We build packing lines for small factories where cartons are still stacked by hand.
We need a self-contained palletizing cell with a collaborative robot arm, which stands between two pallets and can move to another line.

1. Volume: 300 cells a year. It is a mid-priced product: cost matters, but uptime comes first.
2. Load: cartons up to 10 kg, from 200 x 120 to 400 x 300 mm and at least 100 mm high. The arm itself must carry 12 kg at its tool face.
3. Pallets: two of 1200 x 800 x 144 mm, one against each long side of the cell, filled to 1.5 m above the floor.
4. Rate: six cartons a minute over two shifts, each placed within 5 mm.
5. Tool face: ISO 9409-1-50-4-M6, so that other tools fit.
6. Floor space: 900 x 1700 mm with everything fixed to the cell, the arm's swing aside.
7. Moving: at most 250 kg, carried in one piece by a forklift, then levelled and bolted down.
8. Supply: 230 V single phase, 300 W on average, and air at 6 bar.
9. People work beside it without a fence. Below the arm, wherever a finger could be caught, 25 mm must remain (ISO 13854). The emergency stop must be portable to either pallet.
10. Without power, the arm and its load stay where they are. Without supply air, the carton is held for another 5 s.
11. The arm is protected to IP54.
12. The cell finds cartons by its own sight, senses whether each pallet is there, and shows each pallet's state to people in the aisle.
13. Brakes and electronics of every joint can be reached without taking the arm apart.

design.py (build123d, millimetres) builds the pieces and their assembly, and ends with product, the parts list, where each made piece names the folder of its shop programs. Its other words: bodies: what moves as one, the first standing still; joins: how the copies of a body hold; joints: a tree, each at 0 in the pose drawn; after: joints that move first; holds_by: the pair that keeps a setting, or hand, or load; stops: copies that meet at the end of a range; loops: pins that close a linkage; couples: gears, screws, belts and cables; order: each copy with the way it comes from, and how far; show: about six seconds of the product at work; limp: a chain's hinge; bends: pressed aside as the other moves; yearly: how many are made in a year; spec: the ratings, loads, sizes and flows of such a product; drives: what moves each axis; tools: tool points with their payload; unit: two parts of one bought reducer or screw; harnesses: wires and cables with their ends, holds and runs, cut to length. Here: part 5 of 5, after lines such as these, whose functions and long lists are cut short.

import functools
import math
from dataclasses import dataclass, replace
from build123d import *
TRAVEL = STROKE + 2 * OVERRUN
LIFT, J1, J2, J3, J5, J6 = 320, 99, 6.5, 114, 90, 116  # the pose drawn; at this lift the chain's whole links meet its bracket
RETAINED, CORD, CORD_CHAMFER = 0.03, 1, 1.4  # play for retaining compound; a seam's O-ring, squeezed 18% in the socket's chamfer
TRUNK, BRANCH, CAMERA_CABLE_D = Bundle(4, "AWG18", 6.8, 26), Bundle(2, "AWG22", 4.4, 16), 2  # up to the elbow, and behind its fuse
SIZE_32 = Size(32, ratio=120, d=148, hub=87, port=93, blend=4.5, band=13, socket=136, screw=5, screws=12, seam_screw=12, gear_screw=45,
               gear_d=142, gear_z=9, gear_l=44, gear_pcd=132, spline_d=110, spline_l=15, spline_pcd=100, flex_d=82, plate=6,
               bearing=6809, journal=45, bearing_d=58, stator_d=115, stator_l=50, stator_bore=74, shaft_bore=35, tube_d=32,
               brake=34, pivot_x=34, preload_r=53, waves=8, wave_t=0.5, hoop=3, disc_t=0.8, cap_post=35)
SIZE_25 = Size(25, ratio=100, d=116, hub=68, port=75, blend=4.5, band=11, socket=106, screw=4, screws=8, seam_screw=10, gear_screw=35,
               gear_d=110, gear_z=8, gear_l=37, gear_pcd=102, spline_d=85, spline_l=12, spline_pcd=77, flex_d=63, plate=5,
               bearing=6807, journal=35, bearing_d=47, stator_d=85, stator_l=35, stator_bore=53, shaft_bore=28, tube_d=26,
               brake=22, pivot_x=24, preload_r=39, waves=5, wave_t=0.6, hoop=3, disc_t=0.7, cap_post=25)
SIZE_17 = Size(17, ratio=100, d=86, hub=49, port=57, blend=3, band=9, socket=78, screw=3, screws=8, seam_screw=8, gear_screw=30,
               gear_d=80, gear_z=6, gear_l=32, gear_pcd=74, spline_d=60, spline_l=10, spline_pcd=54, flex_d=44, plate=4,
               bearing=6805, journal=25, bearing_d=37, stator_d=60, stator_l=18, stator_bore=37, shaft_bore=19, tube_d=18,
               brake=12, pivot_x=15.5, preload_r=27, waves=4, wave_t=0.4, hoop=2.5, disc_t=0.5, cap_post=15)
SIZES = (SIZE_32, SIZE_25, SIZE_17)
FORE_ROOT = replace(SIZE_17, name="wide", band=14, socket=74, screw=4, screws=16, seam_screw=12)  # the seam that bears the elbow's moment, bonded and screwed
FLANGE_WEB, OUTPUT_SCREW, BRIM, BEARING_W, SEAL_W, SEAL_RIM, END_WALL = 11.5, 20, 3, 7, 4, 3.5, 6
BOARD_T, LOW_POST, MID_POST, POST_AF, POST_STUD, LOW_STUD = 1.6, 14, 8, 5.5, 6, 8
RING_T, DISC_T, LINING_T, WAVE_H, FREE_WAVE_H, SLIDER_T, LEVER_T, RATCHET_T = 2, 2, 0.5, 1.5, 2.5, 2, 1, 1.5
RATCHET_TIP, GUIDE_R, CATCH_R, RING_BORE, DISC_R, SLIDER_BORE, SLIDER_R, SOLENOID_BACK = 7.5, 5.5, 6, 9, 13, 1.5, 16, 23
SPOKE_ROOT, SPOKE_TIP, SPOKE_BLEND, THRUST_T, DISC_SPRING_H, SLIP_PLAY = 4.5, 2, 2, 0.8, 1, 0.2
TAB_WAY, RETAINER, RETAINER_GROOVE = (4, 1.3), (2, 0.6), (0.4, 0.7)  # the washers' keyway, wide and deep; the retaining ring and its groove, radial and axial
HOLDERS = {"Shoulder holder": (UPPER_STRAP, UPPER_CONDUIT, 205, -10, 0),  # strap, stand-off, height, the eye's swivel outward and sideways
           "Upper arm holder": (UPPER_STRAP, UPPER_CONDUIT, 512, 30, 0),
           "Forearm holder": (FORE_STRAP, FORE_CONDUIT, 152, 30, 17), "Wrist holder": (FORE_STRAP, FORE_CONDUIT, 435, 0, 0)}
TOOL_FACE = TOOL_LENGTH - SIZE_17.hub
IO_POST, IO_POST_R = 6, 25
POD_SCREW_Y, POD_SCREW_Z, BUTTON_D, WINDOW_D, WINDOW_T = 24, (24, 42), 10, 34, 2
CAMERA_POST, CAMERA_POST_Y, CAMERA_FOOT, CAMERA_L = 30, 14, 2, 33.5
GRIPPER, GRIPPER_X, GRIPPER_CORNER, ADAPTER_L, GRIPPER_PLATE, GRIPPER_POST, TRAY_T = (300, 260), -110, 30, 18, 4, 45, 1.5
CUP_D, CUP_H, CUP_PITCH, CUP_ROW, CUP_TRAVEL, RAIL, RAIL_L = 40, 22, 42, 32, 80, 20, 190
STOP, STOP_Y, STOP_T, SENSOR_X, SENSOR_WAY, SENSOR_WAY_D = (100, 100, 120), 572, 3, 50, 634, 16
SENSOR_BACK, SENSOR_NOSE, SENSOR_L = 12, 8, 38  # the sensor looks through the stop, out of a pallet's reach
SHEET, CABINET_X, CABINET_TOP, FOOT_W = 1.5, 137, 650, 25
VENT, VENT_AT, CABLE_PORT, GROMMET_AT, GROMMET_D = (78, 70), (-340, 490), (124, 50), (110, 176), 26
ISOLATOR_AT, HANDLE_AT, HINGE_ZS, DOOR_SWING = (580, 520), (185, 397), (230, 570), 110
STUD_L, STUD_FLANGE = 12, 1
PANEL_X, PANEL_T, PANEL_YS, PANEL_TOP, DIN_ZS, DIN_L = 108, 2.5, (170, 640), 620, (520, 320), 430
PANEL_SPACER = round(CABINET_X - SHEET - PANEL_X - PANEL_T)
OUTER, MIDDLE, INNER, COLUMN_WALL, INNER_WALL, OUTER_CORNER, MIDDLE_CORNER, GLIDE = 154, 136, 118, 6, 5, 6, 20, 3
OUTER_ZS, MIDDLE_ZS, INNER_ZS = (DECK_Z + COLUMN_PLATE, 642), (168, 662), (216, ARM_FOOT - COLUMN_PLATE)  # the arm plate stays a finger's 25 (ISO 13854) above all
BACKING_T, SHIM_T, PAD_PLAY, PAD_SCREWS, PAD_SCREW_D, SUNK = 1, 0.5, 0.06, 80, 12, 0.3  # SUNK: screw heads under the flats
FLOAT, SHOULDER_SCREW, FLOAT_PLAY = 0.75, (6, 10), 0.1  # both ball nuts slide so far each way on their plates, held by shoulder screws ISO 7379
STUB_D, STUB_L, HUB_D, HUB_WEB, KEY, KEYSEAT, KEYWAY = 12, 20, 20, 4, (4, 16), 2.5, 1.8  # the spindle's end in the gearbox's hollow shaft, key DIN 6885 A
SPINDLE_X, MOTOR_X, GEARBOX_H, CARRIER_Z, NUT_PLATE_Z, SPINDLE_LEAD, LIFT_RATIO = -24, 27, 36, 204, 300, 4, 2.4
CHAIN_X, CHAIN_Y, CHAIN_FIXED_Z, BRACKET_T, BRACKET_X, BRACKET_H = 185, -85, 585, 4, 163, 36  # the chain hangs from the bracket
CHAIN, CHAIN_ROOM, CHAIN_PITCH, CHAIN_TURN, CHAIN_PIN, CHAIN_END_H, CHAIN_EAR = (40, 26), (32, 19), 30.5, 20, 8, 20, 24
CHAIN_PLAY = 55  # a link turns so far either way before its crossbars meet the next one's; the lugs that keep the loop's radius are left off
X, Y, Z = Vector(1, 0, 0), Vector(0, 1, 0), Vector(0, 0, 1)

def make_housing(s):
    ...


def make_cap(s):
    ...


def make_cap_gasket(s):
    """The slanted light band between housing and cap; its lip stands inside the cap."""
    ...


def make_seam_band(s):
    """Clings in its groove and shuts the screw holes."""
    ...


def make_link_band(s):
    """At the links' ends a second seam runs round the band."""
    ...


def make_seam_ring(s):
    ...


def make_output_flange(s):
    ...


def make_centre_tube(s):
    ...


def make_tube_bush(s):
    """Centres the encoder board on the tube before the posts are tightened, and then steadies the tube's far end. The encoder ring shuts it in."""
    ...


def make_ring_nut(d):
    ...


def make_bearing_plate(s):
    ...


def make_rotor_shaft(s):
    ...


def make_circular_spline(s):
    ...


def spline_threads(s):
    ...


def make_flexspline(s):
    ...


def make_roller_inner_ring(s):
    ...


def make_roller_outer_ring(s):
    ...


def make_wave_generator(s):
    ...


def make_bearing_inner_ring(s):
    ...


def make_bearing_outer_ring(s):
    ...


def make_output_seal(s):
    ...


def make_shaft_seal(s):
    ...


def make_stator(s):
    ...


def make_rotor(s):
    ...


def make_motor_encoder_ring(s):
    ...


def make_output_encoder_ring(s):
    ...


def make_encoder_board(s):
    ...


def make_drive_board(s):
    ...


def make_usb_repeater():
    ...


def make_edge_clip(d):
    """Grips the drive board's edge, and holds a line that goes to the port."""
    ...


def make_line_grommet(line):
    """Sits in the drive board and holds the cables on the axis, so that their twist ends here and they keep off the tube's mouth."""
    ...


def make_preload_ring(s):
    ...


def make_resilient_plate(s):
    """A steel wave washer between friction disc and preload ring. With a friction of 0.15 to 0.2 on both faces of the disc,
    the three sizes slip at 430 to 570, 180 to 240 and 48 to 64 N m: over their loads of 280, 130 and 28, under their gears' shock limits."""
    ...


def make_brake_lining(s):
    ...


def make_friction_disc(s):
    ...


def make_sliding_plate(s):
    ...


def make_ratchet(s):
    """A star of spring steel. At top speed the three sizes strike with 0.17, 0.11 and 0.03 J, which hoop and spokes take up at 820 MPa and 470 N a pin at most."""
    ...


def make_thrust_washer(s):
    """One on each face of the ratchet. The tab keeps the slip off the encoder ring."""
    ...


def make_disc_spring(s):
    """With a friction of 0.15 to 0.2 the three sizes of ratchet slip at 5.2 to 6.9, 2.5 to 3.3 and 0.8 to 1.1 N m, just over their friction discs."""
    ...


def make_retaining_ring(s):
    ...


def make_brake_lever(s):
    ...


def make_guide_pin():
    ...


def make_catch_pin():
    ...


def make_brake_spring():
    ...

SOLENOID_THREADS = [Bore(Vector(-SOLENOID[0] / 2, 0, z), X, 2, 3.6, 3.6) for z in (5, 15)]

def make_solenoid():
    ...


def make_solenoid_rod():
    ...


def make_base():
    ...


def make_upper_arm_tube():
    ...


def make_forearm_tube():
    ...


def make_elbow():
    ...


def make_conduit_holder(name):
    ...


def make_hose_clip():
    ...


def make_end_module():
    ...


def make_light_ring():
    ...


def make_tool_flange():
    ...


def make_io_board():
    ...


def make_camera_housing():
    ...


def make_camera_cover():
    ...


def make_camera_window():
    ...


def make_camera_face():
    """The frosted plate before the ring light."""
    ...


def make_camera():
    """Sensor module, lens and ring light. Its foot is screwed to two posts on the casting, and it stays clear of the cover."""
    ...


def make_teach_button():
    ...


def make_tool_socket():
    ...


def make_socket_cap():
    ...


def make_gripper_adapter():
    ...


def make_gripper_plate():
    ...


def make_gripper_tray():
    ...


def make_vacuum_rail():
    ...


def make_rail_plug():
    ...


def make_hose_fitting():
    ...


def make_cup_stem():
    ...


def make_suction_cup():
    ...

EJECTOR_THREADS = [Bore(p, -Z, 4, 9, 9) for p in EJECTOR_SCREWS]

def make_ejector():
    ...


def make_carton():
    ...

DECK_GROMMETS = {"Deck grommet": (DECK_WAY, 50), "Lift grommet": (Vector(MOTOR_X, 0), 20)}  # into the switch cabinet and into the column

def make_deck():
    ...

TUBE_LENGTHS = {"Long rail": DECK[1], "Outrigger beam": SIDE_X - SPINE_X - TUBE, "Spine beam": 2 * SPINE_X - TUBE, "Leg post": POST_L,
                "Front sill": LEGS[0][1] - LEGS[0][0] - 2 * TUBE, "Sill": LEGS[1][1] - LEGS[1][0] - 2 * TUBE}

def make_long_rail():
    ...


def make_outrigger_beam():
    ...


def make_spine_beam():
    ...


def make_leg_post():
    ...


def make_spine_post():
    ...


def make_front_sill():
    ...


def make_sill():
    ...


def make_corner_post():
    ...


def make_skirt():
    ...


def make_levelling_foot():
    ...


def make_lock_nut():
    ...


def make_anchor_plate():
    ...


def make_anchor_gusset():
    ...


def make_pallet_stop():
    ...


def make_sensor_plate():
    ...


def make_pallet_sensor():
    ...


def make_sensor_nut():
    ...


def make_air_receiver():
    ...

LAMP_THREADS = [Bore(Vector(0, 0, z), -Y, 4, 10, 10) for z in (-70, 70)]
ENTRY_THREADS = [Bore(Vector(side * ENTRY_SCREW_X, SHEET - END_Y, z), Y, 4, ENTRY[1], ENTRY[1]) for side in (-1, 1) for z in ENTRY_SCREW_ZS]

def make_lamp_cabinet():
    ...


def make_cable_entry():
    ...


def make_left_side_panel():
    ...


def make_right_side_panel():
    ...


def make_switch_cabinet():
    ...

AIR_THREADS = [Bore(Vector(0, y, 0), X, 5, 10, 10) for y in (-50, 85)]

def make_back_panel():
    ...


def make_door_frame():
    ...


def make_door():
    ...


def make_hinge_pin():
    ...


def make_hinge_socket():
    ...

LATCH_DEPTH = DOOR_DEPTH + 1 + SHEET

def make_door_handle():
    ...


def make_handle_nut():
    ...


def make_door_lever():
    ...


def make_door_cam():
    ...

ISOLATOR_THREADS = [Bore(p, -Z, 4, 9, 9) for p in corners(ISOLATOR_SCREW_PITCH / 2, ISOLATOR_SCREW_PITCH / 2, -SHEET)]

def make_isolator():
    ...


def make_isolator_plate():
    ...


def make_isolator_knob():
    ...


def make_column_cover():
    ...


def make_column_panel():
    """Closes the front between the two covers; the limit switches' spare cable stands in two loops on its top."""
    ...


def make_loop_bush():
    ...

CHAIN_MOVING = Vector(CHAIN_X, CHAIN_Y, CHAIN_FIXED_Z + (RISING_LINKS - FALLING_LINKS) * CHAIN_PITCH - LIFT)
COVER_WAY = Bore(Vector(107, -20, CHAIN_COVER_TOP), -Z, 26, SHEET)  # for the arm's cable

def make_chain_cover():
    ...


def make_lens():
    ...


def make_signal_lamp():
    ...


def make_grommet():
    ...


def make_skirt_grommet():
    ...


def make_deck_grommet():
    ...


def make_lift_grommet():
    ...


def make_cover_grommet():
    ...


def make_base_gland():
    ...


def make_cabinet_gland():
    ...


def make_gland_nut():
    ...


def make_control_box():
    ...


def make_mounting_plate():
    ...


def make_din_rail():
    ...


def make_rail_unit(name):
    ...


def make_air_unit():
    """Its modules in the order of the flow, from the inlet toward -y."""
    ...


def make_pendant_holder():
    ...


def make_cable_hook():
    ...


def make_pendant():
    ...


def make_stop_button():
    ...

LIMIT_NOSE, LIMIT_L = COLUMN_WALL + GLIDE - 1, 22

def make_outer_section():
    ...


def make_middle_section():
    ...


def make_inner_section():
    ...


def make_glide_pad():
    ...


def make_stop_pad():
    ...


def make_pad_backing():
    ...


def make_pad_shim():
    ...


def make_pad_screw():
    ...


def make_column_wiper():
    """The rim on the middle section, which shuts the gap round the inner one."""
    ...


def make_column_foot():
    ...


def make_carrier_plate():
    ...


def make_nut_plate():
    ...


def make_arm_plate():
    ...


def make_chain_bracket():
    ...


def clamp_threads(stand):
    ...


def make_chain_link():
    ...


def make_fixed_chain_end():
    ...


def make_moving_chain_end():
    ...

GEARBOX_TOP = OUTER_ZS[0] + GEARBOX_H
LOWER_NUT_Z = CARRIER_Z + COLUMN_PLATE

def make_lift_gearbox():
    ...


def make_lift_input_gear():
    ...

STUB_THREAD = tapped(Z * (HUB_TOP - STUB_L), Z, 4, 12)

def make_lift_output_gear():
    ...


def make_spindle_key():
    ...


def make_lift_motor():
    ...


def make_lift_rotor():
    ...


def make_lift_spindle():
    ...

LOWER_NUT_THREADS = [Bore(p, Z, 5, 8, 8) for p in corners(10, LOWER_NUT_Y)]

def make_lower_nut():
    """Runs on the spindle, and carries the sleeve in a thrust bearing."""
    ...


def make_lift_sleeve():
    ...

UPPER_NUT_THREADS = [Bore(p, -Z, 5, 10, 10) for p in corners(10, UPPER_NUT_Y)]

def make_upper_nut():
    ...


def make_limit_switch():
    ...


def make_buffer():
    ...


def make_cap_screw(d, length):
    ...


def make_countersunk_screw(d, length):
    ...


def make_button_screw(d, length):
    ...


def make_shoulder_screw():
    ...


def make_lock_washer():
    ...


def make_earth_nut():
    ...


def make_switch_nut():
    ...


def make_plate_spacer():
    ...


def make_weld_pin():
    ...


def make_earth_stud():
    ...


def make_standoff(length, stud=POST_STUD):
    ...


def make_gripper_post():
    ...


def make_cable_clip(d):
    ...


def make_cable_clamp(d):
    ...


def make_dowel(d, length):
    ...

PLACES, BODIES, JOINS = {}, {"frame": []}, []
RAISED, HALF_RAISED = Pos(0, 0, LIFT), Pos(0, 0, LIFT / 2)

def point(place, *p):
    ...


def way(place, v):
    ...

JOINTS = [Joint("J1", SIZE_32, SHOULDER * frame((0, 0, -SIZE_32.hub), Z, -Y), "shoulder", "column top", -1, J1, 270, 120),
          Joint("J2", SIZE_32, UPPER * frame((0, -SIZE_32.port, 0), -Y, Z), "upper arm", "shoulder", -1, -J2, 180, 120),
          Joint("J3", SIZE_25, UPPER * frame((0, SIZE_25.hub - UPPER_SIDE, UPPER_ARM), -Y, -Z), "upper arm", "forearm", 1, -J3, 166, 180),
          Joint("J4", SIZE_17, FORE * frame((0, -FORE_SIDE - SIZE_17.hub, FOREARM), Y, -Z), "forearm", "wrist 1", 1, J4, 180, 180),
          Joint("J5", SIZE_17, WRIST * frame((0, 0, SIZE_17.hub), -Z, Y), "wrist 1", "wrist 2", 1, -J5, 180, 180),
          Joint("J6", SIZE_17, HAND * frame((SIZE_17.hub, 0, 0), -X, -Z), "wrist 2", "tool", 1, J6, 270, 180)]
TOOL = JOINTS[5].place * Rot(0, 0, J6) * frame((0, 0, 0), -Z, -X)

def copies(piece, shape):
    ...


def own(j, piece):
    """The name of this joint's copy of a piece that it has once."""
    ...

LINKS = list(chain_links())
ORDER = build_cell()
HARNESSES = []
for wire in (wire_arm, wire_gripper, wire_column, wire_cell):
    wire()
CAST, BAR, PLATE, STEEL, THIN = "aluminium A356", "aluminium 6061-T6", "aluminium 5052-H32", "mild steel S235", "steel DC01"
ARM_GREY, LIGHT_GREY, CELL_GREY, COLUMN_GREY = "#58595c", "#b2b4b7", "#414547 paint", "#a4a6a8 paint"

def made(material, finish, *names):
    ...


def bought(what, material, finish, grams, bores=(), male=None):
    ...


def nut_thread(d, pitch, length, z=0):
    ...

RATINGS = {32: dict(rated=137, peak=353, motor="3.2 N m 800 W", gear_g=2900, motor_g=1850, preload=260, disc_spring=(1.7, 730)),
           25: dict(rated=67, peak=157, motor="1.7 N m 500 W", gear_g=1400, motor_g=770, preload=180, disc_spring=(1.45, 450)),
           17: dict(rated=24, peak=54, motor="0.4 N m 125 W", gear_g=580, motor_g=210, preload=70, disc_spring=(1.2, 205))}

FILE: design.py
def joint_pieces(s):
    n, gear_g, motor_g = s.name, RATINGS[s.name]["gear_g"], RATINGS[s.name]["motor_g"]
    gear, motor = f"strain wave reducer, hat type, size {n}, {s.ratio}:1, with crossed roller bearing", f"frameless motor {s.stator_d} x {s.stator_l}, 48 V {RATINGS[n]['motor']}"
    bearing = f"sealed ball bearing {s.bearing}, {s.journal} x {s.bearing_d} x {BEARING_W}"
    washer = f"wave spring washer {2 * (s.brake + RING_BORE)} x {2 * (s.brake + DISC_R)} x {s.wave_t}, {s.waves} waves, {FREE_WAVE_H} high, {RATINGS[n]['preload']} N at {WAVE_H}"
    free, force = RATINGS[n]["disc_spring"]
    disc = f"disc spring {s.slip_d:g} x {s.tail_d + SLIP_PLAY} x {s.disc_t}, {free} high, {force} N at {DISC_SPRING_H}"
    return {
        **made(CAST, ARM_GREY + " paint", f"Housing {n}"), **made("PC-ABS", ARM_GREY + " plastic", f"Cap {n}"), **made("rubber NBR", "#c8cacc plastic", f"Cap gasket {n}"),
        **made("rubber NBR", "#c8cacc plastic", f"Joint band {n}"), **made("rubber NBR", "#626366 plastic", f"Link band {n}"),
        **made(BAR, "aluminium", f"Output flange {n}", f"Centre tube {n}", f"Bearing plate {n}"), **made("alloy steel 42CrMo4", "steel", f"Rotor shaft {n}"),
        **made(STEEL, "zinc steel", f"Preload ring {n}", f"Brake lever {n}"), **made("alloy steel 42CrMo4", "blackened steel", f"Friction disc {n}", f"Sliding plate {n}"),
        **made("spring steel", "blackened steel", f"Ratchet {n}"), **made("phosphor bronze", "bronze", f"Thrust washer {n}"),
        f"Disc spring {n}": {**bought(disc, "spring steel", "blackened steel", round(s.disc_t * s.hoop * s.slip_d / 43, 1)), "flexible": True},
        f"Retaining ring {n}": {**bought(f"spiral retaining ring for a {s.tail_d} shaft, {RETAINER[1]} thick", "spring steel", "steel", round(s.tail_d / 33, 1)), "flexible": True},
        **made("phosphor bronze", "bronze", f"Brake lining {n}"), **made("acetal (POM)", "white plastic", f"Tube bush {n}"), **made("FR4", "green plastic", f"Encoder board {n}", f"Drive board {n}"),
        **made("brass C360", "brass", f"Ring nut M{s.tip_d}", f"Ring nut M{s.neck_d}"),
        f"Resilient plate {n}": {**bought(washer, "spring steel", "steel", round(s.wave_t * (s.brake + 11) / 5, 1)), "flexible": True},
        f"Wave generator {n}": bought(gear, "steel", "steel", gear_g * 10 // 100), f"Flexspline {n}": bought(gear, "steel", "steel", gear_g * 7 // 100),
        f"Circular spline {n}": bought(gear, "steel", "blackened steel", gear_g * 17 // 100, spline_threads(s)),
        f"Roller inner ring {n}": bought(gear, "steel", "steel", gear_g * 27 // 100), f"Roller outer ring {n}": bought(gear, "steel", "steel", gear_g * 39 // 100),
        f"Stator {n}": bought(motor, "steel", "copper", motor_g * 7 // 10), f"Rotor {n}": bought(motor, "steel", "blackened steel", motor_g * 3 // 10),
        f"Bearing inner ring {n}": bought(bearing, "steel", "steel", s.journal // 3), f"Bearing outer ring {n}": bought(bearing, "steel", "steel", s.journal * 6 // 10),
        f"Output seal {n}": bought(f"lip seal {s.gear_d - 2 * SEAL_RIM:g} x {s.gear_d} x {SEAL_W}", "rubber NBR", "black rubber", s.gear_d // 16),
        f"Seam ring {n}": {"bought": f"ORING {s.socket}x{CORD}"},
        f"Shaft seal {n}": bought(f"lip seal {s.journal} x {s.journal + 2 * SEAL_RIM:g} x {SEAL_W}", "rubber NBR", "black rubber", 2),
        f"Motor encoder ring {n}": bought(f"magnetic encoder ring, bore {s.tip_d}", "steel", "blackened steel", s.journal // 2),
        f"Output encoder ring {n}": bought(f"magnetic encoder ring, bore {s.neck_d}", "steel", "blackened steel", s.journal // 3)}


BRAKE_SOLENOID = "push solenoid 48 V with cone pole, stroke 6, 2 W to hold 4 N, and 30 W for 0.1 s to pull in with 2 N"
LIFT_DRIVE = f"brushless gear motor 48 V 1 N m 150 W with brake, multi-turn absolute encoder and offset gearbox {LIFT_RATIO}:1, keyed hollow shaft {STUB_D} in thrust bearings"
LIFT_SCREW = f"two-stage telescopic ball screw, 16 and 25 x {SPINDLE_LEAD}, with keyed end {STUB_D}"
ENERGY_CHAIN = f"energy chain {CHAIN_ROOM[0]} x {CHAIN_ROOM[1]}, pitch {CHAIN_PITCH}, with end brackets and strain relief"
LAMP_UNIT, ISOLATOR_UNIT, PENDANT_UNIT = "three-colour wall signal lamp 24 V 3 W", "rotary isolator 2-pole 250 V 20 A, four-hole mounting", "teach pendant 10.1 inch 24 V with emergency stop and enabling switch"
CUP_UNIT, HINGE_UNIT, HANDLE_UNIT = f"bellows suction cup {CUP_D} on a stem M8 x 1 with thread sealant", f"weld-on hinge 60 with stop at {DOOR_SWING} degrees", "quarter-turn handle with cam and friction spring"
STANDARDS = {"Cap": "ISO4762", "Countersunk": "ISO10642", "Button": "ISO7380", "Dowel": "ISO2338"}
PIECES = {
    **{name: spec for s in SIZES for name, spec in joint_pieces(s).items()},
    **made("rubber NBR", "#626366 plastic", "Link band wide"), **made("stainless steel 304", "steel", "Pad shim", "Pad backing"), **made("ABS", "#c8cacc plastic", "Column wiper"), **made(THIN, "black paint", "Column panel"),
    **made(CAST, LIGHT_GREY + " paint", "Base", "Elbow"), **made(CAST, ARM_GREY + " paint", "Upper arm tube", "Forearm tube"),
    **made(CAST, "#dcdddc paint", "Camera housing"), **made("PC-ABS", "#dcdddc plastic", "Camera cover"), **made("acrylic", "clear", "Camera window"),
    **made("acrylic", "#f2f4f6 plastic", "Camera face"), **made("acrylic", "#5fe0a0 plastic", "Light ring"), **made("FR4", "green plastic", "IO board"),
    **made(BAR, "aluminium", "End module", "Tool flange", "Gripper adapter", "Vacuum rail", "Column foot", "Carrier plate", "Nut plate"),
    **made("alloy steel 42CrMo4", "steel", "Guide pin", "Catch pin"), **made("spring steel", "steel", "Brake spring"),
    **made(PLATE, "black paint", "Gripper plate", "Gripper tray"), **made("acetal (POM)", "#b4b6b8 plastic", "Glide pad", "Stop pad"),
    **made("aluminium 6063-T6", "aluminium", "Outer section", "Middle section", "Inner section"), **made(STEEL, COLUMN_GREY, "Arm plate"), **made(STEEL, "black paint", "Chain bracket"),
    **made(STEEL, CELL_GREY, "Deck", *TUBE_LENGTHS, "Spine post", "Corner post", "Skirt", "Anchor plate", "Anchor gusset", "Pallet stop", "Sensor plate", "Cable hook"),
    **made(THIN, CELL_GREY, "Lamp cabinet", "Left side panel", "Right side panel", "Switch cabinet", "Back panel", "Door frame", "Door", "Column cover", "Chain cover", "Pendant holder"),
    **made("galvanised steel DX51D", "zinc steel", "Mounting plate"),
    "Solenoid": bought(BRAKE_SOLENOID, "steel", "zinc steel", 11, SOLENOID_THREADS), "Solenoid rod": bought(BRAKE_SOLENOID, "steel", "steel", 2),
    **{name: bought(f"swivel conduit holder with rubber strap for {strap}", "rubber", "black rubber", 45) for name, (strap, *_) in HOLDERS.items()},
    "Lock washer": bought("serrated lock washer 10.5 x 16 x 1.5", "steel", "blackened steel", 1),
    "Earth stud": bought(f"earthing weld stud M5 x {STUD_L} with wide flange", "steel", "copper", 3, male=(5, 0.8, STUD_FLANGE, STUD_L)), "Earth nut": bought("nut M5 with toothed washer", "steel", "zinc steel", 1, nut_thread(5, 0.8, 5)),
    "Plate spacer": bought(f"hexagon spacer M5 x {PANEL_SPACER}", "steel", "zinc steel", 7, nut_thread(5, 0.8, PANEL_SPACER)),
    "Weld pin": bought(f"weld pin 5 x {STUD_L}", "steel", CELL_GREY, 2), "Switch nut": bought("lock nut M8 x 1", "brass", "chrome", 3, nut_thread(8, 1, 4)),
    "Hose clip": bought("self-adhesive hose clip 6 with flexible foot", "PA6", "black plastic", 1),
    "Camera": bought("5 megapixel autofocus USB camera with ring light, 5 V 2 W", "ABS", "black plastic", 40),
    "USB repeater": bought("USB 2.0 repeater module 5 V 0.25 W", "FR4", "black plastic", 4),
    "Teach button": bought("push button M10 24 V", "stainless steel", "chrome", 6, male=(BUTTON_D, 0.75, 0, -12)),
    "Tool socket": bought("M8 panel socket 4-pin", "brass", "chrome", 6, male=(8, 1, 0, -11)), "Socket cap": bought("M8 dust cap", "TPE", "black plastic", 1),
    "Gripper post": bought(f"hexagon spacer M5 x {GRIPPER_POST}", "aluminium", "aluminium", 8, nut_thread(5, 0.8, GRIPPER_POST)),

    "Rail plug": bought("sealing plug M10 x 1", "brass", "chrome", 6, male=(10, 1, 0, -6)), "Hose fitting": bought("push-in fitting M5 for 6 mm tube", "brass", "chrome", 6, male=(5, 0.8, 0, -3.5)),
    "Cup stem": bought(CUP_UNIT, "aluminium", "aluminium", 4, male=(8, 1, 0, -8)), "Suction cup": bought(CUP_UNIT, "rubber NBR", "black rubber", 8),
    # Without current the ejector sucks on; without air its non-return valve shuts the cups in
    "Ejector": bought("compact vacuum ejector 3.5 to 6 bar, 100 l/min at most, with normally open suction valve, non-return valve, air saving, automatic blow-off, filter, silencer and vacuum switch 24 V 2 W",
                      "aluminium", "aluminium", 190, EJECTOR_THREADS),
    "Air receiver": bought("air receiver 5 litres 16 bar with drain cock at its lowest point", "stainless steel", "steel", 2800),
    "Shoulder screw": bought(f"shoulder screw ISO 7379 {SHOULDER_SCREW[0]} x {SHOULDER_SCREW[1]}, thread M5", "steel", "blackened steel", 6, male=(5, 0.8, -SHOULDER_SCREW[1], -SHOULDER_SCREW[1] - 9.5)),
    "Spindle key": bought(f"parallel key DIN 6885 A {KEY[0]} x {KEY[0]} x {KEY[1]}", "steel", "steel", 2),
    "Pad screw": bought(f"flat set screw M{PAD_SCREW_D} x 1 x {COLUMN_WALL} with locking patch", "steel", "zinc steel", 4, male=(PAD_SCREW_D, 1, COLUMN_WALL, 0)),
    **{f"Line grommet {line.grommet}": bought(f"slit grommet {line.grommet} for two cables", "rubber", "black rubber", 1) for line in (TRUNK, BRANCH)},
    **{f"Edge clip {d:.0f}": bought(f"edge clip for a 1.6 mm board and a {d:.0f} mm cable", "PA6", "white plastic", 0.3) for d in (TRUNK.d, BRANCH.d, CAMERA_CABLE_D)},
    **{f"Cable clamp {d}": bought(f"rubber-lined P-clip {d}", "steel", "zinc steel", 6) for d in (5, 8)},
    "Cable entry": bought("split cable entry frame with strain relief", "PA6", "black plastic", 90, ENTRY_THREADS), "Loop bush": bought("strain relief bush for 4 mm cable", "rubber", "black rubber", 1),
    "Carton": {**bought("carton", "card", "#dcb873 paint", 400), "prop": True},
    "Levelling foot": bought("levelling foot M12", "steel", "zinc steel", 110, male=(12, 1.75, 14, 75)), "Lock nut": {"bought": "ISO4035 M12"},
    "Pallet sensor": bought("short photoelectric sensor M18 24 V", "brass", "black plastic", 45, male=(18, 1, 0, SENSOR_NOSE - SENSOR_L)), "Sensor nut": bought("lock nut M18 x 1", "brass", "chrome", 8, nut_thread(18, 1, 4)),
    "Hinge pin": bought(HINGE_UNIT, "steel", CELL_GREY, 40), "Hinge socket": bought(HINGE_UNIT, "steel", CELL_GREY, 20),
    "Door handle": bought(HANDLE_UNIT, "zinc", "chrome", 130, male=(22, 1.5, 0, -LATCH_DEPTH)), "Handle nut": bought(HANDLE_UNIT, "steel", "zinc steel", 10, nut_thread(22, 1.5, 5)),
    "Door lever": bought(HANDLE_UNIT, "zinc", "chrome", 80), "Door cam": bought(HANDLE_UNIT, "steel", "zinc steel", 26),
    "Isolator": bought(ISOLATOR_UNIT, "PA6", "grey plastic", 120, ISOLATOR_THREADS), "Isolator plate": bought(ISOLATOR_UNIT, "PA6", "#e8c410 plastic", 25), "Isolator knob": bought(ISOLATOR_UNIT, "PA6", "#c81e14 plastic", 25),
    "Signal lamp": bought(LAMP_UNIT, "PC", "#e2e2dc plastic", 300, LAMP_THREADS), "Red lens": bought(LAMP_UNIT, "PC", "#e0505a plastic", 8),
    "Amber lens": bought(LAMP_UNIT, "PC", "#e0a030 plastic", 8), "Green lens": bought(LAMP_UNIT, "PC", "#2cd070 plastic", 8),
    **{f"Cable clip {d}": bought(f"self-adhesive cable clip {d}", "PA6", "black plastic", 1) for d in (4, 5, 6, 8)},
    "Grommet": bought(f"blind grommet {GROMMET_D}", "rubber", "black rubber", 4),
    **{name: bought(f"open grommet {d}", "rubber", "black rubber", d // 10) for name, (_, d) in {**DECK_GROMMETS, "Skirt grommet": (None, SENSOR_WAY_D), "Cover grommet": (None, COVER_WAY.d)}.items()},
    "Base gland": bought("cable gland M20", "PA6", "black plastic", 12, male=(20, 1.5, 0, -9)), "Cabinet gland": bought("cable gland M16", "PA6", "black plastic", 8, male=(16, 1.5, 0, -9)),
    "Gland nut": bought("gland lock nut M16", "PA6", "black plastic", 2, nut_thread(16, 1.5, 4)),
    "Control box": bought("robot control box, 100 to 240 V in, locking C14 inlet; 48 V 1500 W, 24 V limited to 2 A, EtherCAT and USB out", "steel", "black paint", 13800),
    "DIN rail": bought(f"top-hat rail 35 x 7.5 x {DIN_L}", "steel", "zinc steel", 150),
    "Breaker": bought("circuit breaker 2-pole 230 V C10", "PA6", "white plastic", 240), "Terminal block": bought("terminal block 230 V 24 A with earth terminals", "PA6", "grey plastic", 90),
    "Earth terminals": bought("earth terminal block 2.5 mm2, bonded through the rail", "PA6", "#7cb030 plastic", 25),
    "Contactor": bought("safety contactor 230 V 18 A with mirror contact, coil 24 V", "PA6", "grey plastic", 480), "Power supply": bought("power supply 230 V to 24 V 5 A", "aluminium", "aluminium", 600),
    "Safety controller": bought("safety controller 24 V, 10 dual inputs, 4 dual outputs, with I/O module", "PA6", "#e8c410 plastic", 550),
    "Lift drive": bought("servo drive 230 V in, 48 V 8 A out, with 24 V logic supply, two-channel safe torque off and safe brake output", "aluminium", "black paint", 1000),
    "Air unit": bought("air service unit, in this order: filter regulator 6 bar, pressure switch 24 V set to 5.5 bar, non-return valve, lockable 3/2 hand valve that vents its outlet, branch block",
                       "aluminium", "aluminium", 900, AIR_THREADS),
    "Pendant": bought(PENDANT_UNIT, "ABS", "#38393c plastic", 1500), "Stop button": bought(PENDANT_UNIT, "PA6", "#c81e14 plastic", 20),
    "Chain link": bought(ENERGY_CHAIN, "PA6", "black plastic", 11), "Fixed chain end": bought(ENERGY_CHAIN, "PA6", "black plastic", 50, clamp_threads(CHAIN_X - CABINET_X)),
    "Moving chain end": bought(ENERGY_CHAIN, "PA6", "black plastic", 40, clamp_threads(CHAIN_X - BRACKET_X)),
    "Lift gearbox": bought(LIFT_DRIVE, "aluminium", "aluminium", 450), "Lift motor": bought(LIFT_DRIVE, "steel", "black paint", 1200), "Lift rotor": bought(LIFT_DRIVE, "steel", "steel", 300),
    "Lift input gear": bought(LIFT_DRIVE, "steel", "steel", 70), "Lift output gear": bought(LIFT_DRIVE, "steel", "steel", 300),
    "Lift spindle": bought(LIFT_SCREW, "steel", "steel", 520, [STUB_THREAD]), "Lower nut": bought(LIFT_SCREW, "steel", "steel", 350, LOWER_NUT_THREADS),
    "Lift sleeve": bought(LIFT_SCREW, "steel", "steel", 760), "Upper nut": bought(LIFT_SCREW, "steel", "steel", 240, UPPER_NUT_THREADS),
    "Limit switch": bought("inductive limit switch M8 24 V, 2 mm on any metal", "brass", "chrome", 12, male=(8, 1, LIMIT_NOSE - LIMIT_L, LIMIT_NOSE)), "Buffer": bought("polyurethane rubber buffer, 90 Shore A", "rubber", "black rubber", 9),
    **{name: {"bought": f"{STANDARDS[name.split()[0]]} {name.split()[-1]}"} for name in PLACES if " screw " in name or name.startswith("Dowel")},
    **{f"Standoff M3x{n}": bought(f"hexagon standoff M3 x {n}, male and female", "brass", "brass", round(n / 5, 1), nut_thread(3, 0.5, min(7, n - 0.8), n - min(7, n - 0.8)), (3, 0.5, 0, -stud))
       for n, stud in ((LOW_POST, LOW_STUD), *((n, POST_STUD) for n in (MID_POST, IO_POST, CAMERA_POST, *(s.cap_post for s in SIZES))))}}

if __name__ == "__main__":
    assembly = Compound(children=[
        *copies("Deck", make_deck()),  # Deck
        *copies("Earth stud", make_earth_stud()),  # Earth stud
        *copies("Earth nut", make_earth_nut()),  # Earth nut
        *copies("Long rail", make_long_rail()),  # Long rail
        *copies("Spine post", make_spine_post()),  # Spine post
        *copies("Leg post", make_leg_post()),  # Leg post
        *copies("Front sill", make_front_sill()),  # Front sill
        *copies("Sill", make_sill()),  # Sill
        *copies("Corner post", make_corner_post()),  # Corner post
        *copies("Spine beam", make_spine_beam()),  # Spine beam
        *copies("Outrigger beam", make_outrigger_beam()),  # Outrigger beam
        *copies("Skirt", make_skirt()),  # Skirt
        *copies("Pallet stop", make_pallet_stop()),  # Pallet stop
        *copies("Sensor plate", make_sensor_plate()),  # Sensor plate
        *copies("Lock nut", make_lock_nut()),  # Lock nut
        *copies("Levelling foot", make_levelling_foot()),  # Levelling foot
        *copies("Anchor plate", make_anchor_plate()),  # Anchor plate
        *copies("Anchor gusset", make_anchor_gusset()),  # Anchor gusset
        *copies("Button screw M5x10", make_button_screw(5, 10)),  # Button screw M5x10
        *copies("Pallet sensor", make_pallet_sensor()),  # Pallet sensor
        *copies("Sensor nut", make_sensor_nut()),  # Sensor nut
        *copies("Skirt grommet", make_skirt_grommet()),  # Skirt grommet
        *copies("Deck grommet", make_deck_grommet()),  # Deck grommet
        *copies("Lift grommet", make_lift_grommet()),  # Lift grommet
        *copies("Cable clamp 8", make_cable_clamp(8)),  # Cable clamp 8
        *copies("Cable clamp 5", make_cable_clamp(5)),  # Cable clamp 5
        *copies("Button screw M5x8", make_button_screw(5, 8)),  # Button screw M5x8
        *copies("Air receiver", make_air_receiver()),  # Air receiver
        *copies("Inner section", make_inner_section()),  # Inner section
        *copies("Glide pad", make_glide_pad()),  # Glide pad
        *copies("Pad shim", make_pad_shim()),  # Pad shim
        *copies("Pad backing", make_pad_backing()),  # Pad backing
        *copies("Stop pad", make_stop_pad()),  # Stop pad
        *copies("Shoulder screw", make_shoulder_screw()),  # Shoulder screw
        *copies("Pad screw", make_pad_screw()),  # Pad screw
        *copies("Column wiper", make_column_wiper()),  # Column wiper
        *copies("Nut plate", make_nut_plate()),  # Nut plate
        *copies("Countersunk screw M5x16", make_countersunk_screw(5, 16)),  # Countersunk screw M5x16
        *copies("Lift spindle", make_lift_spindle()),  # Lift spindle
        *copies("Lower nut", make_lower_nut()),  # Lower nut
        *copies("Lift sleeve", make_lift_sleeve()),  # Lift sleeve
        *copies("Upper nut", make_upper_nut()),  # Upper nut
        *copies("Cap screw M5x20", make_cap_screw(5, 20)),  # Cap screw M5x20
        *copies("Middle section", make_middle_section()),  # Middle section
        *copies("Carrier plate", make_carrier_plate()),  # Carrier plate
        *copies("Outer section", make_outer_section()),  # Outer section
        *copies("Column foot", make_column_foot()),  # Column foot
        *copies("Lift gearbox", make_lift_gearbox()),  # Lift gearbox
        *copies("Lift motor", make_lift_motor()),  # Lift motor
        *copies("Lift rotor", make_lift_rotor()),  # Lift rotor
        *copies("Lift input gear", make_lift_input_gear()),  # Lift input gear
        *copies("Lift output gear", make_lift_output_gear()),  # Lift output gear
        *copies("Spindle key", make_spindle_key()),  # Spindle key
        *copies("Cap screw M4x16", make_cap_screw(4, 16)),  # Cap screw M4x16
        *copies("Cap screw M5x16", make_cap_screw(5, 16)),  # Cap screw M5x16
        *copies("Buffer", make_buffer()),  # Buffer
        *copies("Countersunk screw M6x30", make_countersunk_screw(6, 30)),  # Countersunk screw M6x30
        *copies("Limit switch", make_limit_switch()),  # Limit switch
        *copies("Switch nut", make_switch_nut()),  # Switch nut
        *copies("Arm plate", make_arm_plate()),  # Arm plate
        *copies("Dowel 6x16", make_dowel(6, 16)),  # Dowel 6x16
        *copies("Cap screw M8x25", make_cap_screw(8, 25)),  # Cap screw M8x25
        *copies("Cap screw M8x20", make_cap_screw(8, 20)),  # Cap screw M8x20
        *copies("Control box", make_control_box()),  # Control box
        *copies("Mounting plate", make_mounting_plate()),  # Mounting plate
        *copies("Cap screw M5x8", make_cap_screw(5, 8)),  # Cap screw M5x8
        *copies("Cable clip 8", make_cable_clip(8)),  # Cable clip 8
        *copies("Cable clip 6", make_cable_clip(6)),  # Cable clip 6
        *copies("Cable clip 4", make_cable_clip(4)),  # Cable clip 4
        *copies("Cable clip 5", make_cable_clip(5)),  # Cable clip 5
        *copies("DIN rail", make_din_rail()),  # DIN rail
        *copies("Plate spacer", make_plate_spacer()),  # Plate spacer
        *copies("Terminal block", make_rail_unit("Terminal block")),  # Terminal block
        *copies("Earth terminals", make_rail_unit("Earth terminals")),  # Earth terminals
        *copies("Breaker", make_rail_unit("Breaker")),  # Breaker
        *copies("Contactor", make_rail_unit("Contactor")),  # Contactor
        *copies("Power supply", make_rail_unit("Power supply")),  # Power supply
        *copies("Safety controller", make_rail_unit("Safety controller")),  # Safety controller
        *copies("Lift drive", make_rail_unit("Lift drive")),  # Lift drive
        *copies("Switch cabinet", make_switch_cabinet()),  # Switch cabinet
        *copies("Back panel", make_back_panel()),  # Back panel
        *copies("Door frame", make_door_frame()),  # Door frame
        *copies("Pendant holder", make_pendant_holder()),  # Pendant holder
        *copies("Cable hook", make_cable_hook()),  # Cable hook
        *copies("Door", make_door()),  # Door
        *copies("Hinge pin", make_hinge_pin()),  # Hinge pin
        *copies("Hinge socket", make_hinge_socket()),  # Hinge socket
        *copies("Door handle", make_door_handle()),  # Door handle
        *copies("Door lever", make_door_lever()),  # Door lever
        *copies("Handle nut", make_handle_nut()),  # Handle nut
        *copies("Door cam", make_door_cam()),  # Door cam
        *copies("Isolator", make_isolator()),  # Isolator
        *copies("Isolator plate", make_isolator_plate()),  # Isolator plate
        *copies("Isolator knob", make_isolator_knob()),  # Isolator knob
        *copies("Cabinet gland", make_cabinet_gland()),  # Cabinet gland
        *copies("Gland nut", make_gland_nut()),  # Gland nut
        *copies("Air unit", make_air_unit()),  # Air unit
        *copies("Lamp cabinet", make_lamp_cabinet()),  # Lamp cabinet
        *copies("Left side panel", make_left_side_panel()),  # Left side panel
        *copies("Right side panel", make_right_side_panel()),  # Right side panel
        *copies("Signal lamp", make_signal_lamp()),  # Signal lamp
        *copies("Red lens", make_lens()),  # Red lens
        *copies("Amber lens", make_lens()),  # Amber lens
        *copies("Green lens", make_lens()),  # Green lens
        *copies("Button screw M4x10", make_button_screw(4, 10)),  # Button screw M4x10
        *copies("Grommet", make_grommet()),  # Grommet
        *copies("Cable entry", make_cable_entry()),  # Cable entry
        *copies("Column panel", make_column_panel()),  # Column panel
        *copies("Loop bush", make_loop_bush()),  # Loop bush
        *copies("Column cover", make_column_cover()),  # Column cover
        *copies("Weld pin", make_weld_pin()),  # Weld pin
        *copies("Chain bracket", make_chain_bracket()),  # Chain bracket
        *copies("Cap screw M6x16", make_cap_screw(6, 16)),  # Cap screw M6x16
        *copies("Chain cover", make_chain_cover()),  # Chain cover
        *copies("Cover grommet", make_cover_grommet()),  # Cover grommet
        *copies("Fixed chain end", make_fixed_chain_end()),  # Fixed chain end
        *copies("Chain link", make_chain_link()),  # Chain link
        *copies("Moving chain end", make_moving_chain_end()),  # Moving chain end
        *copies("Button screw M5x12", make_button_screw(5, 12)),  # Button screw M5x12
        *copies("Base", make_base()),  # Base
        *copies("Lock washer", make_lock_washer()),  # Lock washer
        *copies("Cap screw M10x25", make_cap_screw(10, 25)),  # Cap screw M10x25
        *copies("Base gland", make_base_gland()),  # Base gland
        *copies("Seam ring 32", make_seam_ring(SIZE_32)),  # Seam ring 32
        *copies("Housing 32", make_housing(SIZE_32)),  # Housing 32
        *copies("Stator 32", make_stator(SIZE_32)),  # Stator 32
        *copies("Rotor shaft 32", make_rotor_shaft(SIZE_32)),  # Rotor shaft 32
        *copies("Wave generator 32", make_wave_generator(SIZE_32)),  # Wave generator 32
        *copies("Flexspline 32", make_flexspline(SIZE_32)),  # Flexspline 32
        *copies("Roller outer ring 32", make_roller_outer_ring(SIZE_32)),  # Roller outer ring 32
        *copies("Roller inner ring 32", make_roller_inner_ring(SIZE_32)),  # Roller inner ring 32
        *copies("Circular spline 32", make_circular_spline(SIZE_32)),  # Circular spline 32
        *copies("Bearing inner ring 32", make_bearing_inner_ring(SIZE_32)),  # Bearing inner ring 32
        *copies("Bearing outer ring 32", make_bearing_outer_ring(SIZE_32)),  # Bearing outer ring 32
        *copies("Bearing plate 32", make_bearing_plate(SIZE_32)),  # Bearing plate 32
        *copies("Shaft seal 32", make_shaft_seal(SIZE_32)),  # Shaft seal 32
        *copies("Rotor 32", make_rotor(SIZE_32)),  # Rotor 32
        *copies("Cap screw M5x45", make_cap_screw(5, 45)),  # Cap screw M5x45
        *copies("Output seal 32", make_output_seal(SIZE_32)),  # Output seal 32
        *copies("Output flange 32", make_output_flange(SIZE_32)),  # Output flange 32
        *copies("Centre tube 32", make_centre_tube(SIZE_32)),  # Centre tube 32
        *copies("Friction disc 32", make_friction_disc(SIZE_32)),  # Friction disc 32
        *copies("Resilient plate 32", make_resilient_plate(SIZE_32)),  # Resilient plate 32
        *copies("Preload ring 32", make_preload_ring(SIZE_32)),  # Preload ring 32
        *copies("Brake spring", make_brake_spring()),  # Brake spring
        *copies("Sliding plate 32", make_sliding_plate(SIZE_32)),  # Sliding plate 32
        *copies("Catch pin", make_catch_pin()),  # Catch pin
        *copies("Guide pin", make_guide_pin()),  # Guide pin
        *copies("Brake lever 32", make_brake_lever(SIZE_32)),  # Brake lever 32
        *copies("Dowel 2x4", make_dowel(2, 4)),  # Dowel 2x4
        *copies("Solenoid", make_solenoid()),  # Solenoid
        *copies("Solenoid rod", make_solenoid_rod()),  # Solenoid rod
        *copies("Cap screw M2x5", make_cap_screw(2, 5)),  # Cap screw M2x5
        *copies("Standoff M3x14", make_standoff(14, LOW_STUD)),  # Standoff M3x14
        *copies("Ratchet 32", make_ratchet(SIZE_32)),  # Ratchet 32
        *copies("Thrust washer 32", make_thrust_washer(SIZE_32)),  # Thrust washer 32
        *copies("Disc spring 32", make_disc_spring(SIZE_32)),  # Disc spring 32
        *copies("Retaining ring 32", make_retaining_ring(SIZE_32)),  # Retaining ring 32
        *copies("Motor encoder ring 32", make_motor_encoder_ring(SIZE_32)),  # Motor encoder ring 32
        *copies("Encoder board 32", make_encoder_board(SIZE_32)),  # Encoder board 32
        *copies("Standoff M3x8", make_standoff(8)),  # Standoff M3x8
        *copies("Output encoder ring 32", make_output_encoder_ring(SIZE_32)),  # Output encoder ring 32
        *copies("Drive board 32", make_drive_board(SIZE_32)),  # Drive board 32
        *copies("Standoff M3x35", make_standoff(35)),  # Standoff M3x35
        *copies("Brake lining 32", make_brake_lining(SIZE_32)),  # Brake lining 32
        *copies("Tube bush 32", make_tube_bush(SIZE_32)),  # Tube bush 32
        *copies("Ring nut M42", make_ring_nut(42)),  # Ring nut M42
        *copies("Ring nut M30", make_ring_nut(30)),  # Ring nut M30
        *copies("Line grommet 26", make_line_grommet(TRUNK)),  # Line grommet 26
        *copies("Edge clip 7", make_edge_clip(TRUNK.d)),  # Edge clip 7
        *copies("Edge clip 2", make_edge_clip(CAMERA_CABLE_D)),  # Edge clip 2
        *copies("USB repeater", make_usb_repeater()),  # USB repeater
        *copies("Countersunk screw M5x12", make_countersunk_screw(5, 12)),  # Countersunk screw M5x12
        *copies("Joint band 32", make_seam_band(SIZE_32)),  # Joint band 32
        *copies("Upper arm tube", make_upper_arm_tube()),  # Upper arm tube
        *copies("Link band 32", make_link_band(SIZE_32)),  # Link band 32
        *copies("Seam ring 25", make_seam_ring(SIZE_25)),  # Seam ring 25
        *copies("Housing 25", make_housing(SIZE_25)),  # Housing 25
        *copies("Stator 25", make_stator(SIZE_25)),  # Stator 25
        *copies("Rotor shaft 25", make_rotor_shaft(SIZE_25)),  # Rotor shaft 25
        *copies("Wave generator 25", make_wave_generator(SIZE_25)),  # Wave generator 25
        *copies("Flexspline 25", make_flexspline(SIZE_25)),  # Flexspline 25
        *copies("Roller outer ring 25", make_roller_outer_ring(SIZE_25)),  # Roller outer ring 25
        *copies("Roller inner ring 25", make_roller_inner_ring(SIZE_25)),  # Roller inner ring 25
        *copies("Circular spline 25", make_circular_spline(SIZE_25)),  # Circular spline 25
        *copies("Bearing inner ring 25", make_bearing_inner_ring(SIZE_25)),  # Bearing inner ring 25
        *copies("Bearing outer ring 25", make_bearing_outer_ring(SIZE_25)),  # Bearing outer ring 25
        *copies("Bearing plate 25", make_bearing_plate(SIZE_25)),  # Bearing plate 25
        *copies("Shaft seal 25", make_shaft_seal(SIZE_25)),  # Shaft seal 25
        *copies("Rotor 25", make_rotor(SIZE_25)),  # Rotor 25
        *copies("Cap screw M4x35", make_cap_screw(4, 35)),  # Cap screw M4x35
        *copies("Output seal 25", make_output_seal(SIZE_25)),  # Output seal 25
        *copies("Output flange 25", make_output_flange(SIZE_25)),  # Output flange 25
        *copies("Centre tube 25", make_centre_tube(SIZE_25)),  # Centre tube 25
        *copies("Cap screw M4x20", make_cap_screw(4, 20)),  # Cap screw M4x20
        *copies("Friction disc 25", make_friction_disc(SIZE_25)),  # Friction disc 25
        *copies("Resilient plate 25", make_resilient_plate(SIZE_25)),  # Resilient plate 25
        *copies("Preload ring 25", make_preload_ring(SIZE_25)),  # Preload ring 25
        *copies("Sliding plate 25", make_sliding_plate(SIZE_25)),  # Sliding plate 25
        *copies("Brake lever 25", make_brake_lever(SIZE_25)),  # Brake lever 25
        *copies("Ratchet 25", make_ratchet(SIZE_25)),  # Ratchet 25
        *copies("Thrust washer 25", make_thrust_washer(SIZE_25)),  # Thrust washer 25
        *copies("Disc spring 25", make_disc_spring(SIZE_25)),  # Disc spring 25
        *copies("Retaining ring 25", make_retaining_ring(SIZE_25)),  # Retaining ring 25
        *copies("Motor encoder ring 25", make_motor_encoder_ring(SIZE_25)),  # Motor encoder ring 25
        *copies("Encoder board 25", make_encoder_board(SIZE_25)),  # Encoder board 25
        *copies("Output encoder ring 25", make_output_encoder_ring(SIZE_25)),  # Output encoder ring 25
        *copies("Drive board 25", make_drive_board(SIZE_25)),  # Drive board 25
        *copies("Standoff M3x25", make_standoff(25)),  # Standoff M3x25
        *copies("Brake lining 25", make_brake_lining(SIZE_25)),  # Brake lining 25
        *copies("Tube bush 25", make_tube_bush(SIZE_25)),  # Tube bush 25
        *copies("Ring nut M32", make_ring_nut(32)),  # Ring nut M32
        *copies("Ring nut M24", make_ring_nut(24)),  # Ring nut M24
        *copies("Line grommet 16", make_line_grommet(BRANCH)),  # Line grommet 16
        *copies("Edge clip 4", make_edge_clip(BRANCH.d)),  # Edge clip 4
        *copies("Countersunk screw M4x10", make_countersunk_screw(4, 10)),  # Countersunk screw M4x10
        *copies("Link band 25", make_link_band(SIZE_25)),  # Link band 25
        *copies("Elbow", make_elbow()),  # Elbow
        *copies("Joint band 25", make_seam_band(SIZE_25)),  # Joint band 25
        *copies("Seam ring 17", make_seam_ring(SIZE_17)),  # Seam ring 17
        *copies("Forearm tube", make_forearm_tube()),  # Forearm tube
        *copies("Countersunk screw M4x12", make_countersunk_screw(4, 12)),  # Countersunk screw M4x12
        *copies("Link band wide", make_link_band(FORE_ROOT)),  # Link band wide
        *copies("Countersunk screw M3x8", make_countersunk_screw(3, 8)),  # Countersunk screw M3x8
        *copies("Link band 17", make_link_band(SIZE_17)),  # Link band 17
        *copies("Housing 17", make_housing(SIZE_17)),  # Housing 17
        *copies("Stator 17", make_stator(SIZE_17)),  # Stator 17
        *copies("Rotor shaft 17", make_rotor_shaft(SIZE_17)),  # Rotor shaft 17
        *copies("Wave generator 17", make_wave_generator(SIZE_17)),  # Wave generator 17
        *copies("Flexspline 17", make_flexspline(SIZE_17)),  # Flexspline 17
        *copies("Roller outer ring 17", make_roller_outer_ring(SIZE_17)),  # Roller outer ring 17
        *copies("Roller inner ring 17", make_roller_inner_ring(SIZE_17)),  # Roller inner ring 17
        *copies("Circular spline 17", make_circular_spline(SIZE_17)),  # Circular spline 17
        *copies("Bearing inner ring 17", make_bearing_inner_ring(SIZE_17)),  # Bearing inner ring 17
        *copies("Bearing outer ring 17", make_bearing_outer_ring(SIZE_17)),  # Bearing outer ring 17
        *copies("Bearing plate 17", make_bearing_plate(SIZE_17)),  # Bearing plate 17
        *copies("Shaft seal 17", make_shaft_seal(SIZE_17)),  # Shaft seal 17
        *copies("Rotor 17", make_rotor(SIZE_17)),  # Rotor 17
        *copies("Cap screw M3x30", make_cap_screw(3, 30)),  # Cap screw M3x30
        *copies("Output seal 17", make_output_seal(SIZE_17)),  # Output seal 17
        *copies("Output flange 17", make_output_flange(SIZE_17)),  # Output flange 17
        *copies("Centre tube 17", make_centre_tube(SIZE_17)),  # Centre tube 17
        *copies("Cap screw M3x20", make_cap_screw(3, 20)),  # Cap screw M3x20
        *copies("Friction disc 17", make_friction_disc(SIZE_17)),  # Friction disc 17
        *copies("Resilient plate 17", make_resilient_plate(SIZE_17)),  # Resilient plate 17
        *copies("Preload ring 17", make_preload_ring(SIZE_17)),  # Preload ring 17
        *copies("Sliding plate 17", make_sliding_plate(SIZE_17)),  # Sliding plate 17
        *copies("Brake lever 17", make_brake_lever(SIZE_17)),  # Brake lever 17
        *copies("Ratchet 17", make_ratchet(SIZE_17)),  # Ratchet 17
        *copies("Thrust washer 17", make_thrust_washer(SIZE_17)),  # Thrust washer 17
        *copies("Disc spring 17", make_disc_spring(SIZE_17)),  # Disc spring 17
        *copies("Retaining ring 17", make_retaining_ring(SIZE_17)),  # Retaining ring 17
        *copies("Motor encoder ring 17", make_motor_encoder_ring(SIZE_17)),  # Motor encoder ring 17
        *copies("Encoder board 17", make_encoder_board(SIZE_17)),  # Encoder board 17
        *copies("Output encoder ring 17", make_output_encoder_ring(SIZE_17)),  # Output encoder ring 17
        *copies("Drive board 17", make_drive_board(SIZE_17)),  # Drive board 17
        *copies("Standoff M3x15", make_standoff(15)),  # Standoff M3x15
        *copies("Brake lining 17", make_brake_lining(SIZE_17)),  # Brake lining 17
        *copies("Tube bush 17", make_tube_bush(SIZE_17)),  # Tube bush 17
        *copies("Ring nut M22", make_ring_nut(22)),  # Ring nut M22
        *copies("Ring nut M16", make_ring_nut(16)),  # Ring nut M16
        *copies("Joint band 17", make_seam_band(SIZE_17)),  # Joint band 17
        *copies("End module", make_end_module()),  # End module
        *copies("Tool socket", make_tool_socket()),  # Tool socket
        *copies("Socket cap", make_socket_cap()),  # Socket cap
        *copies("Light ring", make_light_ring()),  # Light ring
        *copies("Camera housing", make_camera_housing()),  # Camera housing
        *copies("Teach button", make_teach_button()),  # Teach button
        *copies("Tool flange", make_tool_flange()),  # Tool flange
        *copies("Standoff M3x6", make_standoff(6)),  # Standoff M3x6
        *copies("Standoff M3x30", make_standoff(30)),  # Standoff M3x30
        *copies("IO board", make_io_board()),  # IO board
        *copies("Button screw M3x6", make_button_screw(3, 6)),  # Button screw M3x6
        *copies("Dowel 3x8", make_dowel(3, 8)),  # Dowel 3x8
        *copies("Cap screw M3x10", make_cap_screw(3, 10)),  # Cap screw M3x10
        *copies("Camera cover", make_camera_cover()),  # Camera cover
        *copies("Camera window", make_camera_window()),  # Camera window
        *copies("Camera face", make_camera_face()),  # Camera face
        *copies("Camera", make_camera()),  # Camera
        *copies("Cap screw M3x8", make_cap_screw(3, 8)),  # Cap screw M3x8
        *copies("Cap gasket 32", make_cap_gasket(SIZE_32)),  # Cap gasket 32
        *copies("Cap 32", make_cap(SIZE_32)),  # Cap 32
        *copies("Button screw M3x8", make_button_screw(3, 8)),  # Button screw M3x8
        *copies("Cap gasket 25", make_cap_gasket(SIZE_25)),  # Cap gasket 25
        *copies("Cap 25", make_cap(SIZE_25)),  # Cap 25
        *copies("Cap gasket 17", make_cap_gasket(SIZE_17)),  # Cap gasket 17
        *copies("Cap 17", make_cap(SIZE_17)),  # Cap 17
        *copies("Gripper adapter", make_gripper_adapter()),  # Gripper adapter
        *copies("Dowel 6x12", make_dowel(6, 12)),  # Dowel 6x12
        *copies("Gripper plate", make_gripper_plate()),  # Gripper plate
        *copies("Ejector", make_ejector()),  # Ejector
        *copies("Button screw M4x12", make_button_screw(4, 12)),  # Button screw M4x12
        *copies("Gripper post", make_gripper_post()),  # Gripper post
        *copies("Cap screw M6x30", make_cap_screw(6, 30)),  # Cap screw M6x30
        *copies("Gripper tray", make_gripper_tray()),  # Gripper tray
        *copies("Vacuum rail", make_vacuum_rail()),  # Vacuum rail
        *copies("Rail plug", make_rail_plug()),  # Rail plug
        *copies("Hose fitting", make_hose_fitting()),  # Hose fitting
        *copies("Cup stem", make_cup_stem()),  # Cup stem
        *copies("Suction cup", make_suction_cup()),  # Suction cup
        *copies("Shoulder holder", make_conduit_holder("Shoulder holder")),  # Shoulder holder
        *copies("Upper arm holder", make_conduit_holder("Upper arm holder")),  # Upper arm holder
        *copies("Forearm holder", make_conduit_holder("Forearm holder")),  # Forearm holder
        *copies("Wrist holder", make_conduit_holder("Wrist holder")),  # Wrist holder
        *copies("Hose clip", make_hose_clip()),  # Hose clip
        *copies("Pendant", make_pendant()),  # Pendant
        *copies("Stop button", make_stop_button()),  # Stop button
        *copies("Carton", make_carton()),  # Carton
    ])

LIFT_TURN = 360 / (2 * SPINDLE_LEAD)  # degrees of the spindle for a millimetre of lift
product = {
    "name": "Palletizing collaborative robot",
    "yearly": 300,
    "pieces": PIECES,
    "bodies": BODIES,
    "joins": JOINS,

    "joints": [
        {"name": "lift", "type": "slide", "on": "frame", "moves": "column top", "at": [0, 0, OUTER_ZS[1]], "axis": Z, "range": [-LIFT, TRAVEL - LIFT]},
        {"name": "lift middle", "type": "slide", "on": "frame", "moves": "column middle", "at": [0, 0, OUTER_ZS[1]], "axis": Z, "range": [-LIFT / 2, (TRAVEL - LIFT) / 2]},
        {"name": "lift rotor", "type": "hinge", "on": "frame", "moves": "lift rotor", "at": [MOTOR_X, 0, GEARBOX_TOP], "axis": Z},
        {"name": "lift spindle", "type": "hinge", "on": "frame", "moves": "lift spindle", "at": [SPINDLE_X, 0, GEARBOX_TOP], "axis": Z},
        {"name": "lift sleeve", "type": "hinge", "on": "column middle", "moves": "lift sleeve", "at": point(HALF_RAISED, SPINDLE_X, 0, LOWER_NUT_Z + 27), "axis": Z},
        *({"name": j.name, "type": "hinge", **dict(zip(("on", "moves"), (j.housing, j.output)[::j.sense])), "at": point(j.place, 0, 0, j.size.race_z + 8), "axis": way(j.place, Z),
           "range": [-j.limit - j.angle, j.limit - j.angle]} for j in JOINTS),
        *({"name": f"{j.name} rotor", "type": "hinge", "on": j.housing, "moves": f"{j.name} rotor", "at": point(j.place, 0, 0, j.size.brim_z - 4), "axis": way(j.place, Z)} for j in JOINTS),
        *({"name": body, "type": "hinge", "on": before, "moves": body, "at": place.position, "axis": -X, "range": [-CHAIN_PLAY - turn, CHAIN_PLAY - turn], "limp": True}
          for before, (place, body, turn) in zip(["frame", *(link[1] for link in LINKS)], LINKS)),
        {"name": "door", "type": "hinge", "on": "frame", "moves": "door", "at": PLACES["Hinge pin"][0].position, "axis": -Z, "range": [0, DOOR_SWING], "after": {"door latch": 90}},
        {"name": "door latch", "type": "hinge", "on": "door", "moves": "door latch", "at": [-CABINET_X, *HANDLE_AT], "axis": -X, "range": [0, 90], "holds_by": ["Door cam-1", "Door handle-1"]}],
    "loops": [{"between": [LINKS[-1][1], "column top"], "at": point(RAISED, CHAIN_MOVING - Z * CHAIN_EAR), "axis": X}],
    "stops": [{"joint": "lift", "at": -LIFT, "between": ["Inner section-1", "Carrier plate-1"]}, {"joint": "lift", "at": TRAVEL - LIFT, "between": ["Stop pad-1", "Pad backing-1"]},
              {"joint": "lift middle", "at": -LIFT / 2, "between": ["Carrier plate-1", "Buffer-1"]},
              {"joint": "lift middle", "at": (TRAVEL - LIFT) / 2, "between": ["Stop pad-5", "Pad backing-9"]},
              {"joint": "door", "at": DOOR_SWING, "between": ["Hinge socket-1", "Hinge pin-1"]}],
    "bends": [[f"Buffer-{n}", "Carrier plate-1"] for n in (1, 2)],
    "couples": [
        {"follows": "lift sleeve", "drive": "lift", "ratio": -LIFT_TURN, "between": ["Lift sleeve-1", "Upper nut-1"], "unit": True},
        {"follows": "lift spindle", "drive": "lift sleeve", "ratio": 1, "between": ["Lift spindle-1", "Lift sleeve-1"], "unit": True},
        {"follows": "lift middle", "drive": "lift spindle", "ratio": -SPINDLE_LEAD / 360, "between": ["Lower nut-1", "Lift spindle-1"], "unit": True},
        {"follows": "lift rotor", "drive": "lift spindle", "ratio": -LIFT_RATIO, "between": ["Lift input gear-1", "Lift output gear-1"], "unit": True},
        # With the flexspline held, the rotor makes one turn more than the gear's ratio
        *({"follows": f"{j.name} rotor", "drive": j.name, "ratio": j.sense * (j.size.ratio + 1), "between": [own(j, "Wave generator"), own(j, "Flexspline" if j.sense < 0 else "Circular spline")],
           "unit": True} for j in JOINTS)],
    "drives": [{"joint": "lift", "by": ["Lift motor-1", "Lift rotor-1"], "rated": 1500, "peak": 3000, "speed": 80, "brake": True},
               *({"joint": j.name, "by": [own(j, "Stator"), own(j, "Rotor")], "rated": RATINGS[j.size.name]["rated"], "peak": RATINGS[j.size.name]["peak"], "speed": j.speed, "brake": True}
                 for j in JOINTS)],
    "tools": [{"on": "Tool flange-1", "at": point(TOOL, 0, 0, TOOL_FACE), "payload_kg": 10}],  # with the 2 kg gripper, the arm's 12 kg
    "harnesses": HARNESSES,
    "order": ORDER,
    "show": [
        {"move": {"lift": -200, "J2": -18, "J3": 14, "J4": -4}, "seconds": 1.5},
        {"move": {"lift": 60, "J2": 0, "J3": 12, "J4": 12, "J5": 12}, "seconds": 1.5},
        {"move": {"J1": -175, "J5": 0, "J6": -110}, "seconds": 2},
        {"move": {"lift": -220, "J2": -32, "J3": 10, "J4": -22}, "seconds": 1.5},
        {"move": {"lift": 0, "J1": 0, "J2": 0, "J3": 0, "J4": 0, "J6": 0}, "seconds": 2}],
    "spec": {"grams": 200000,
             "volts": 230, "watts": 300, "mates": [["Tool flange-1", "PCD 50"]],
             "flows": [{"of": "air", "bar": 0.8, "in": point(PLACES["Cup stem"][0], 0, 0, 8), "out": point(PLACES["Hose fitting"][0], 0, 0, 15), "bore": 2}]},
}
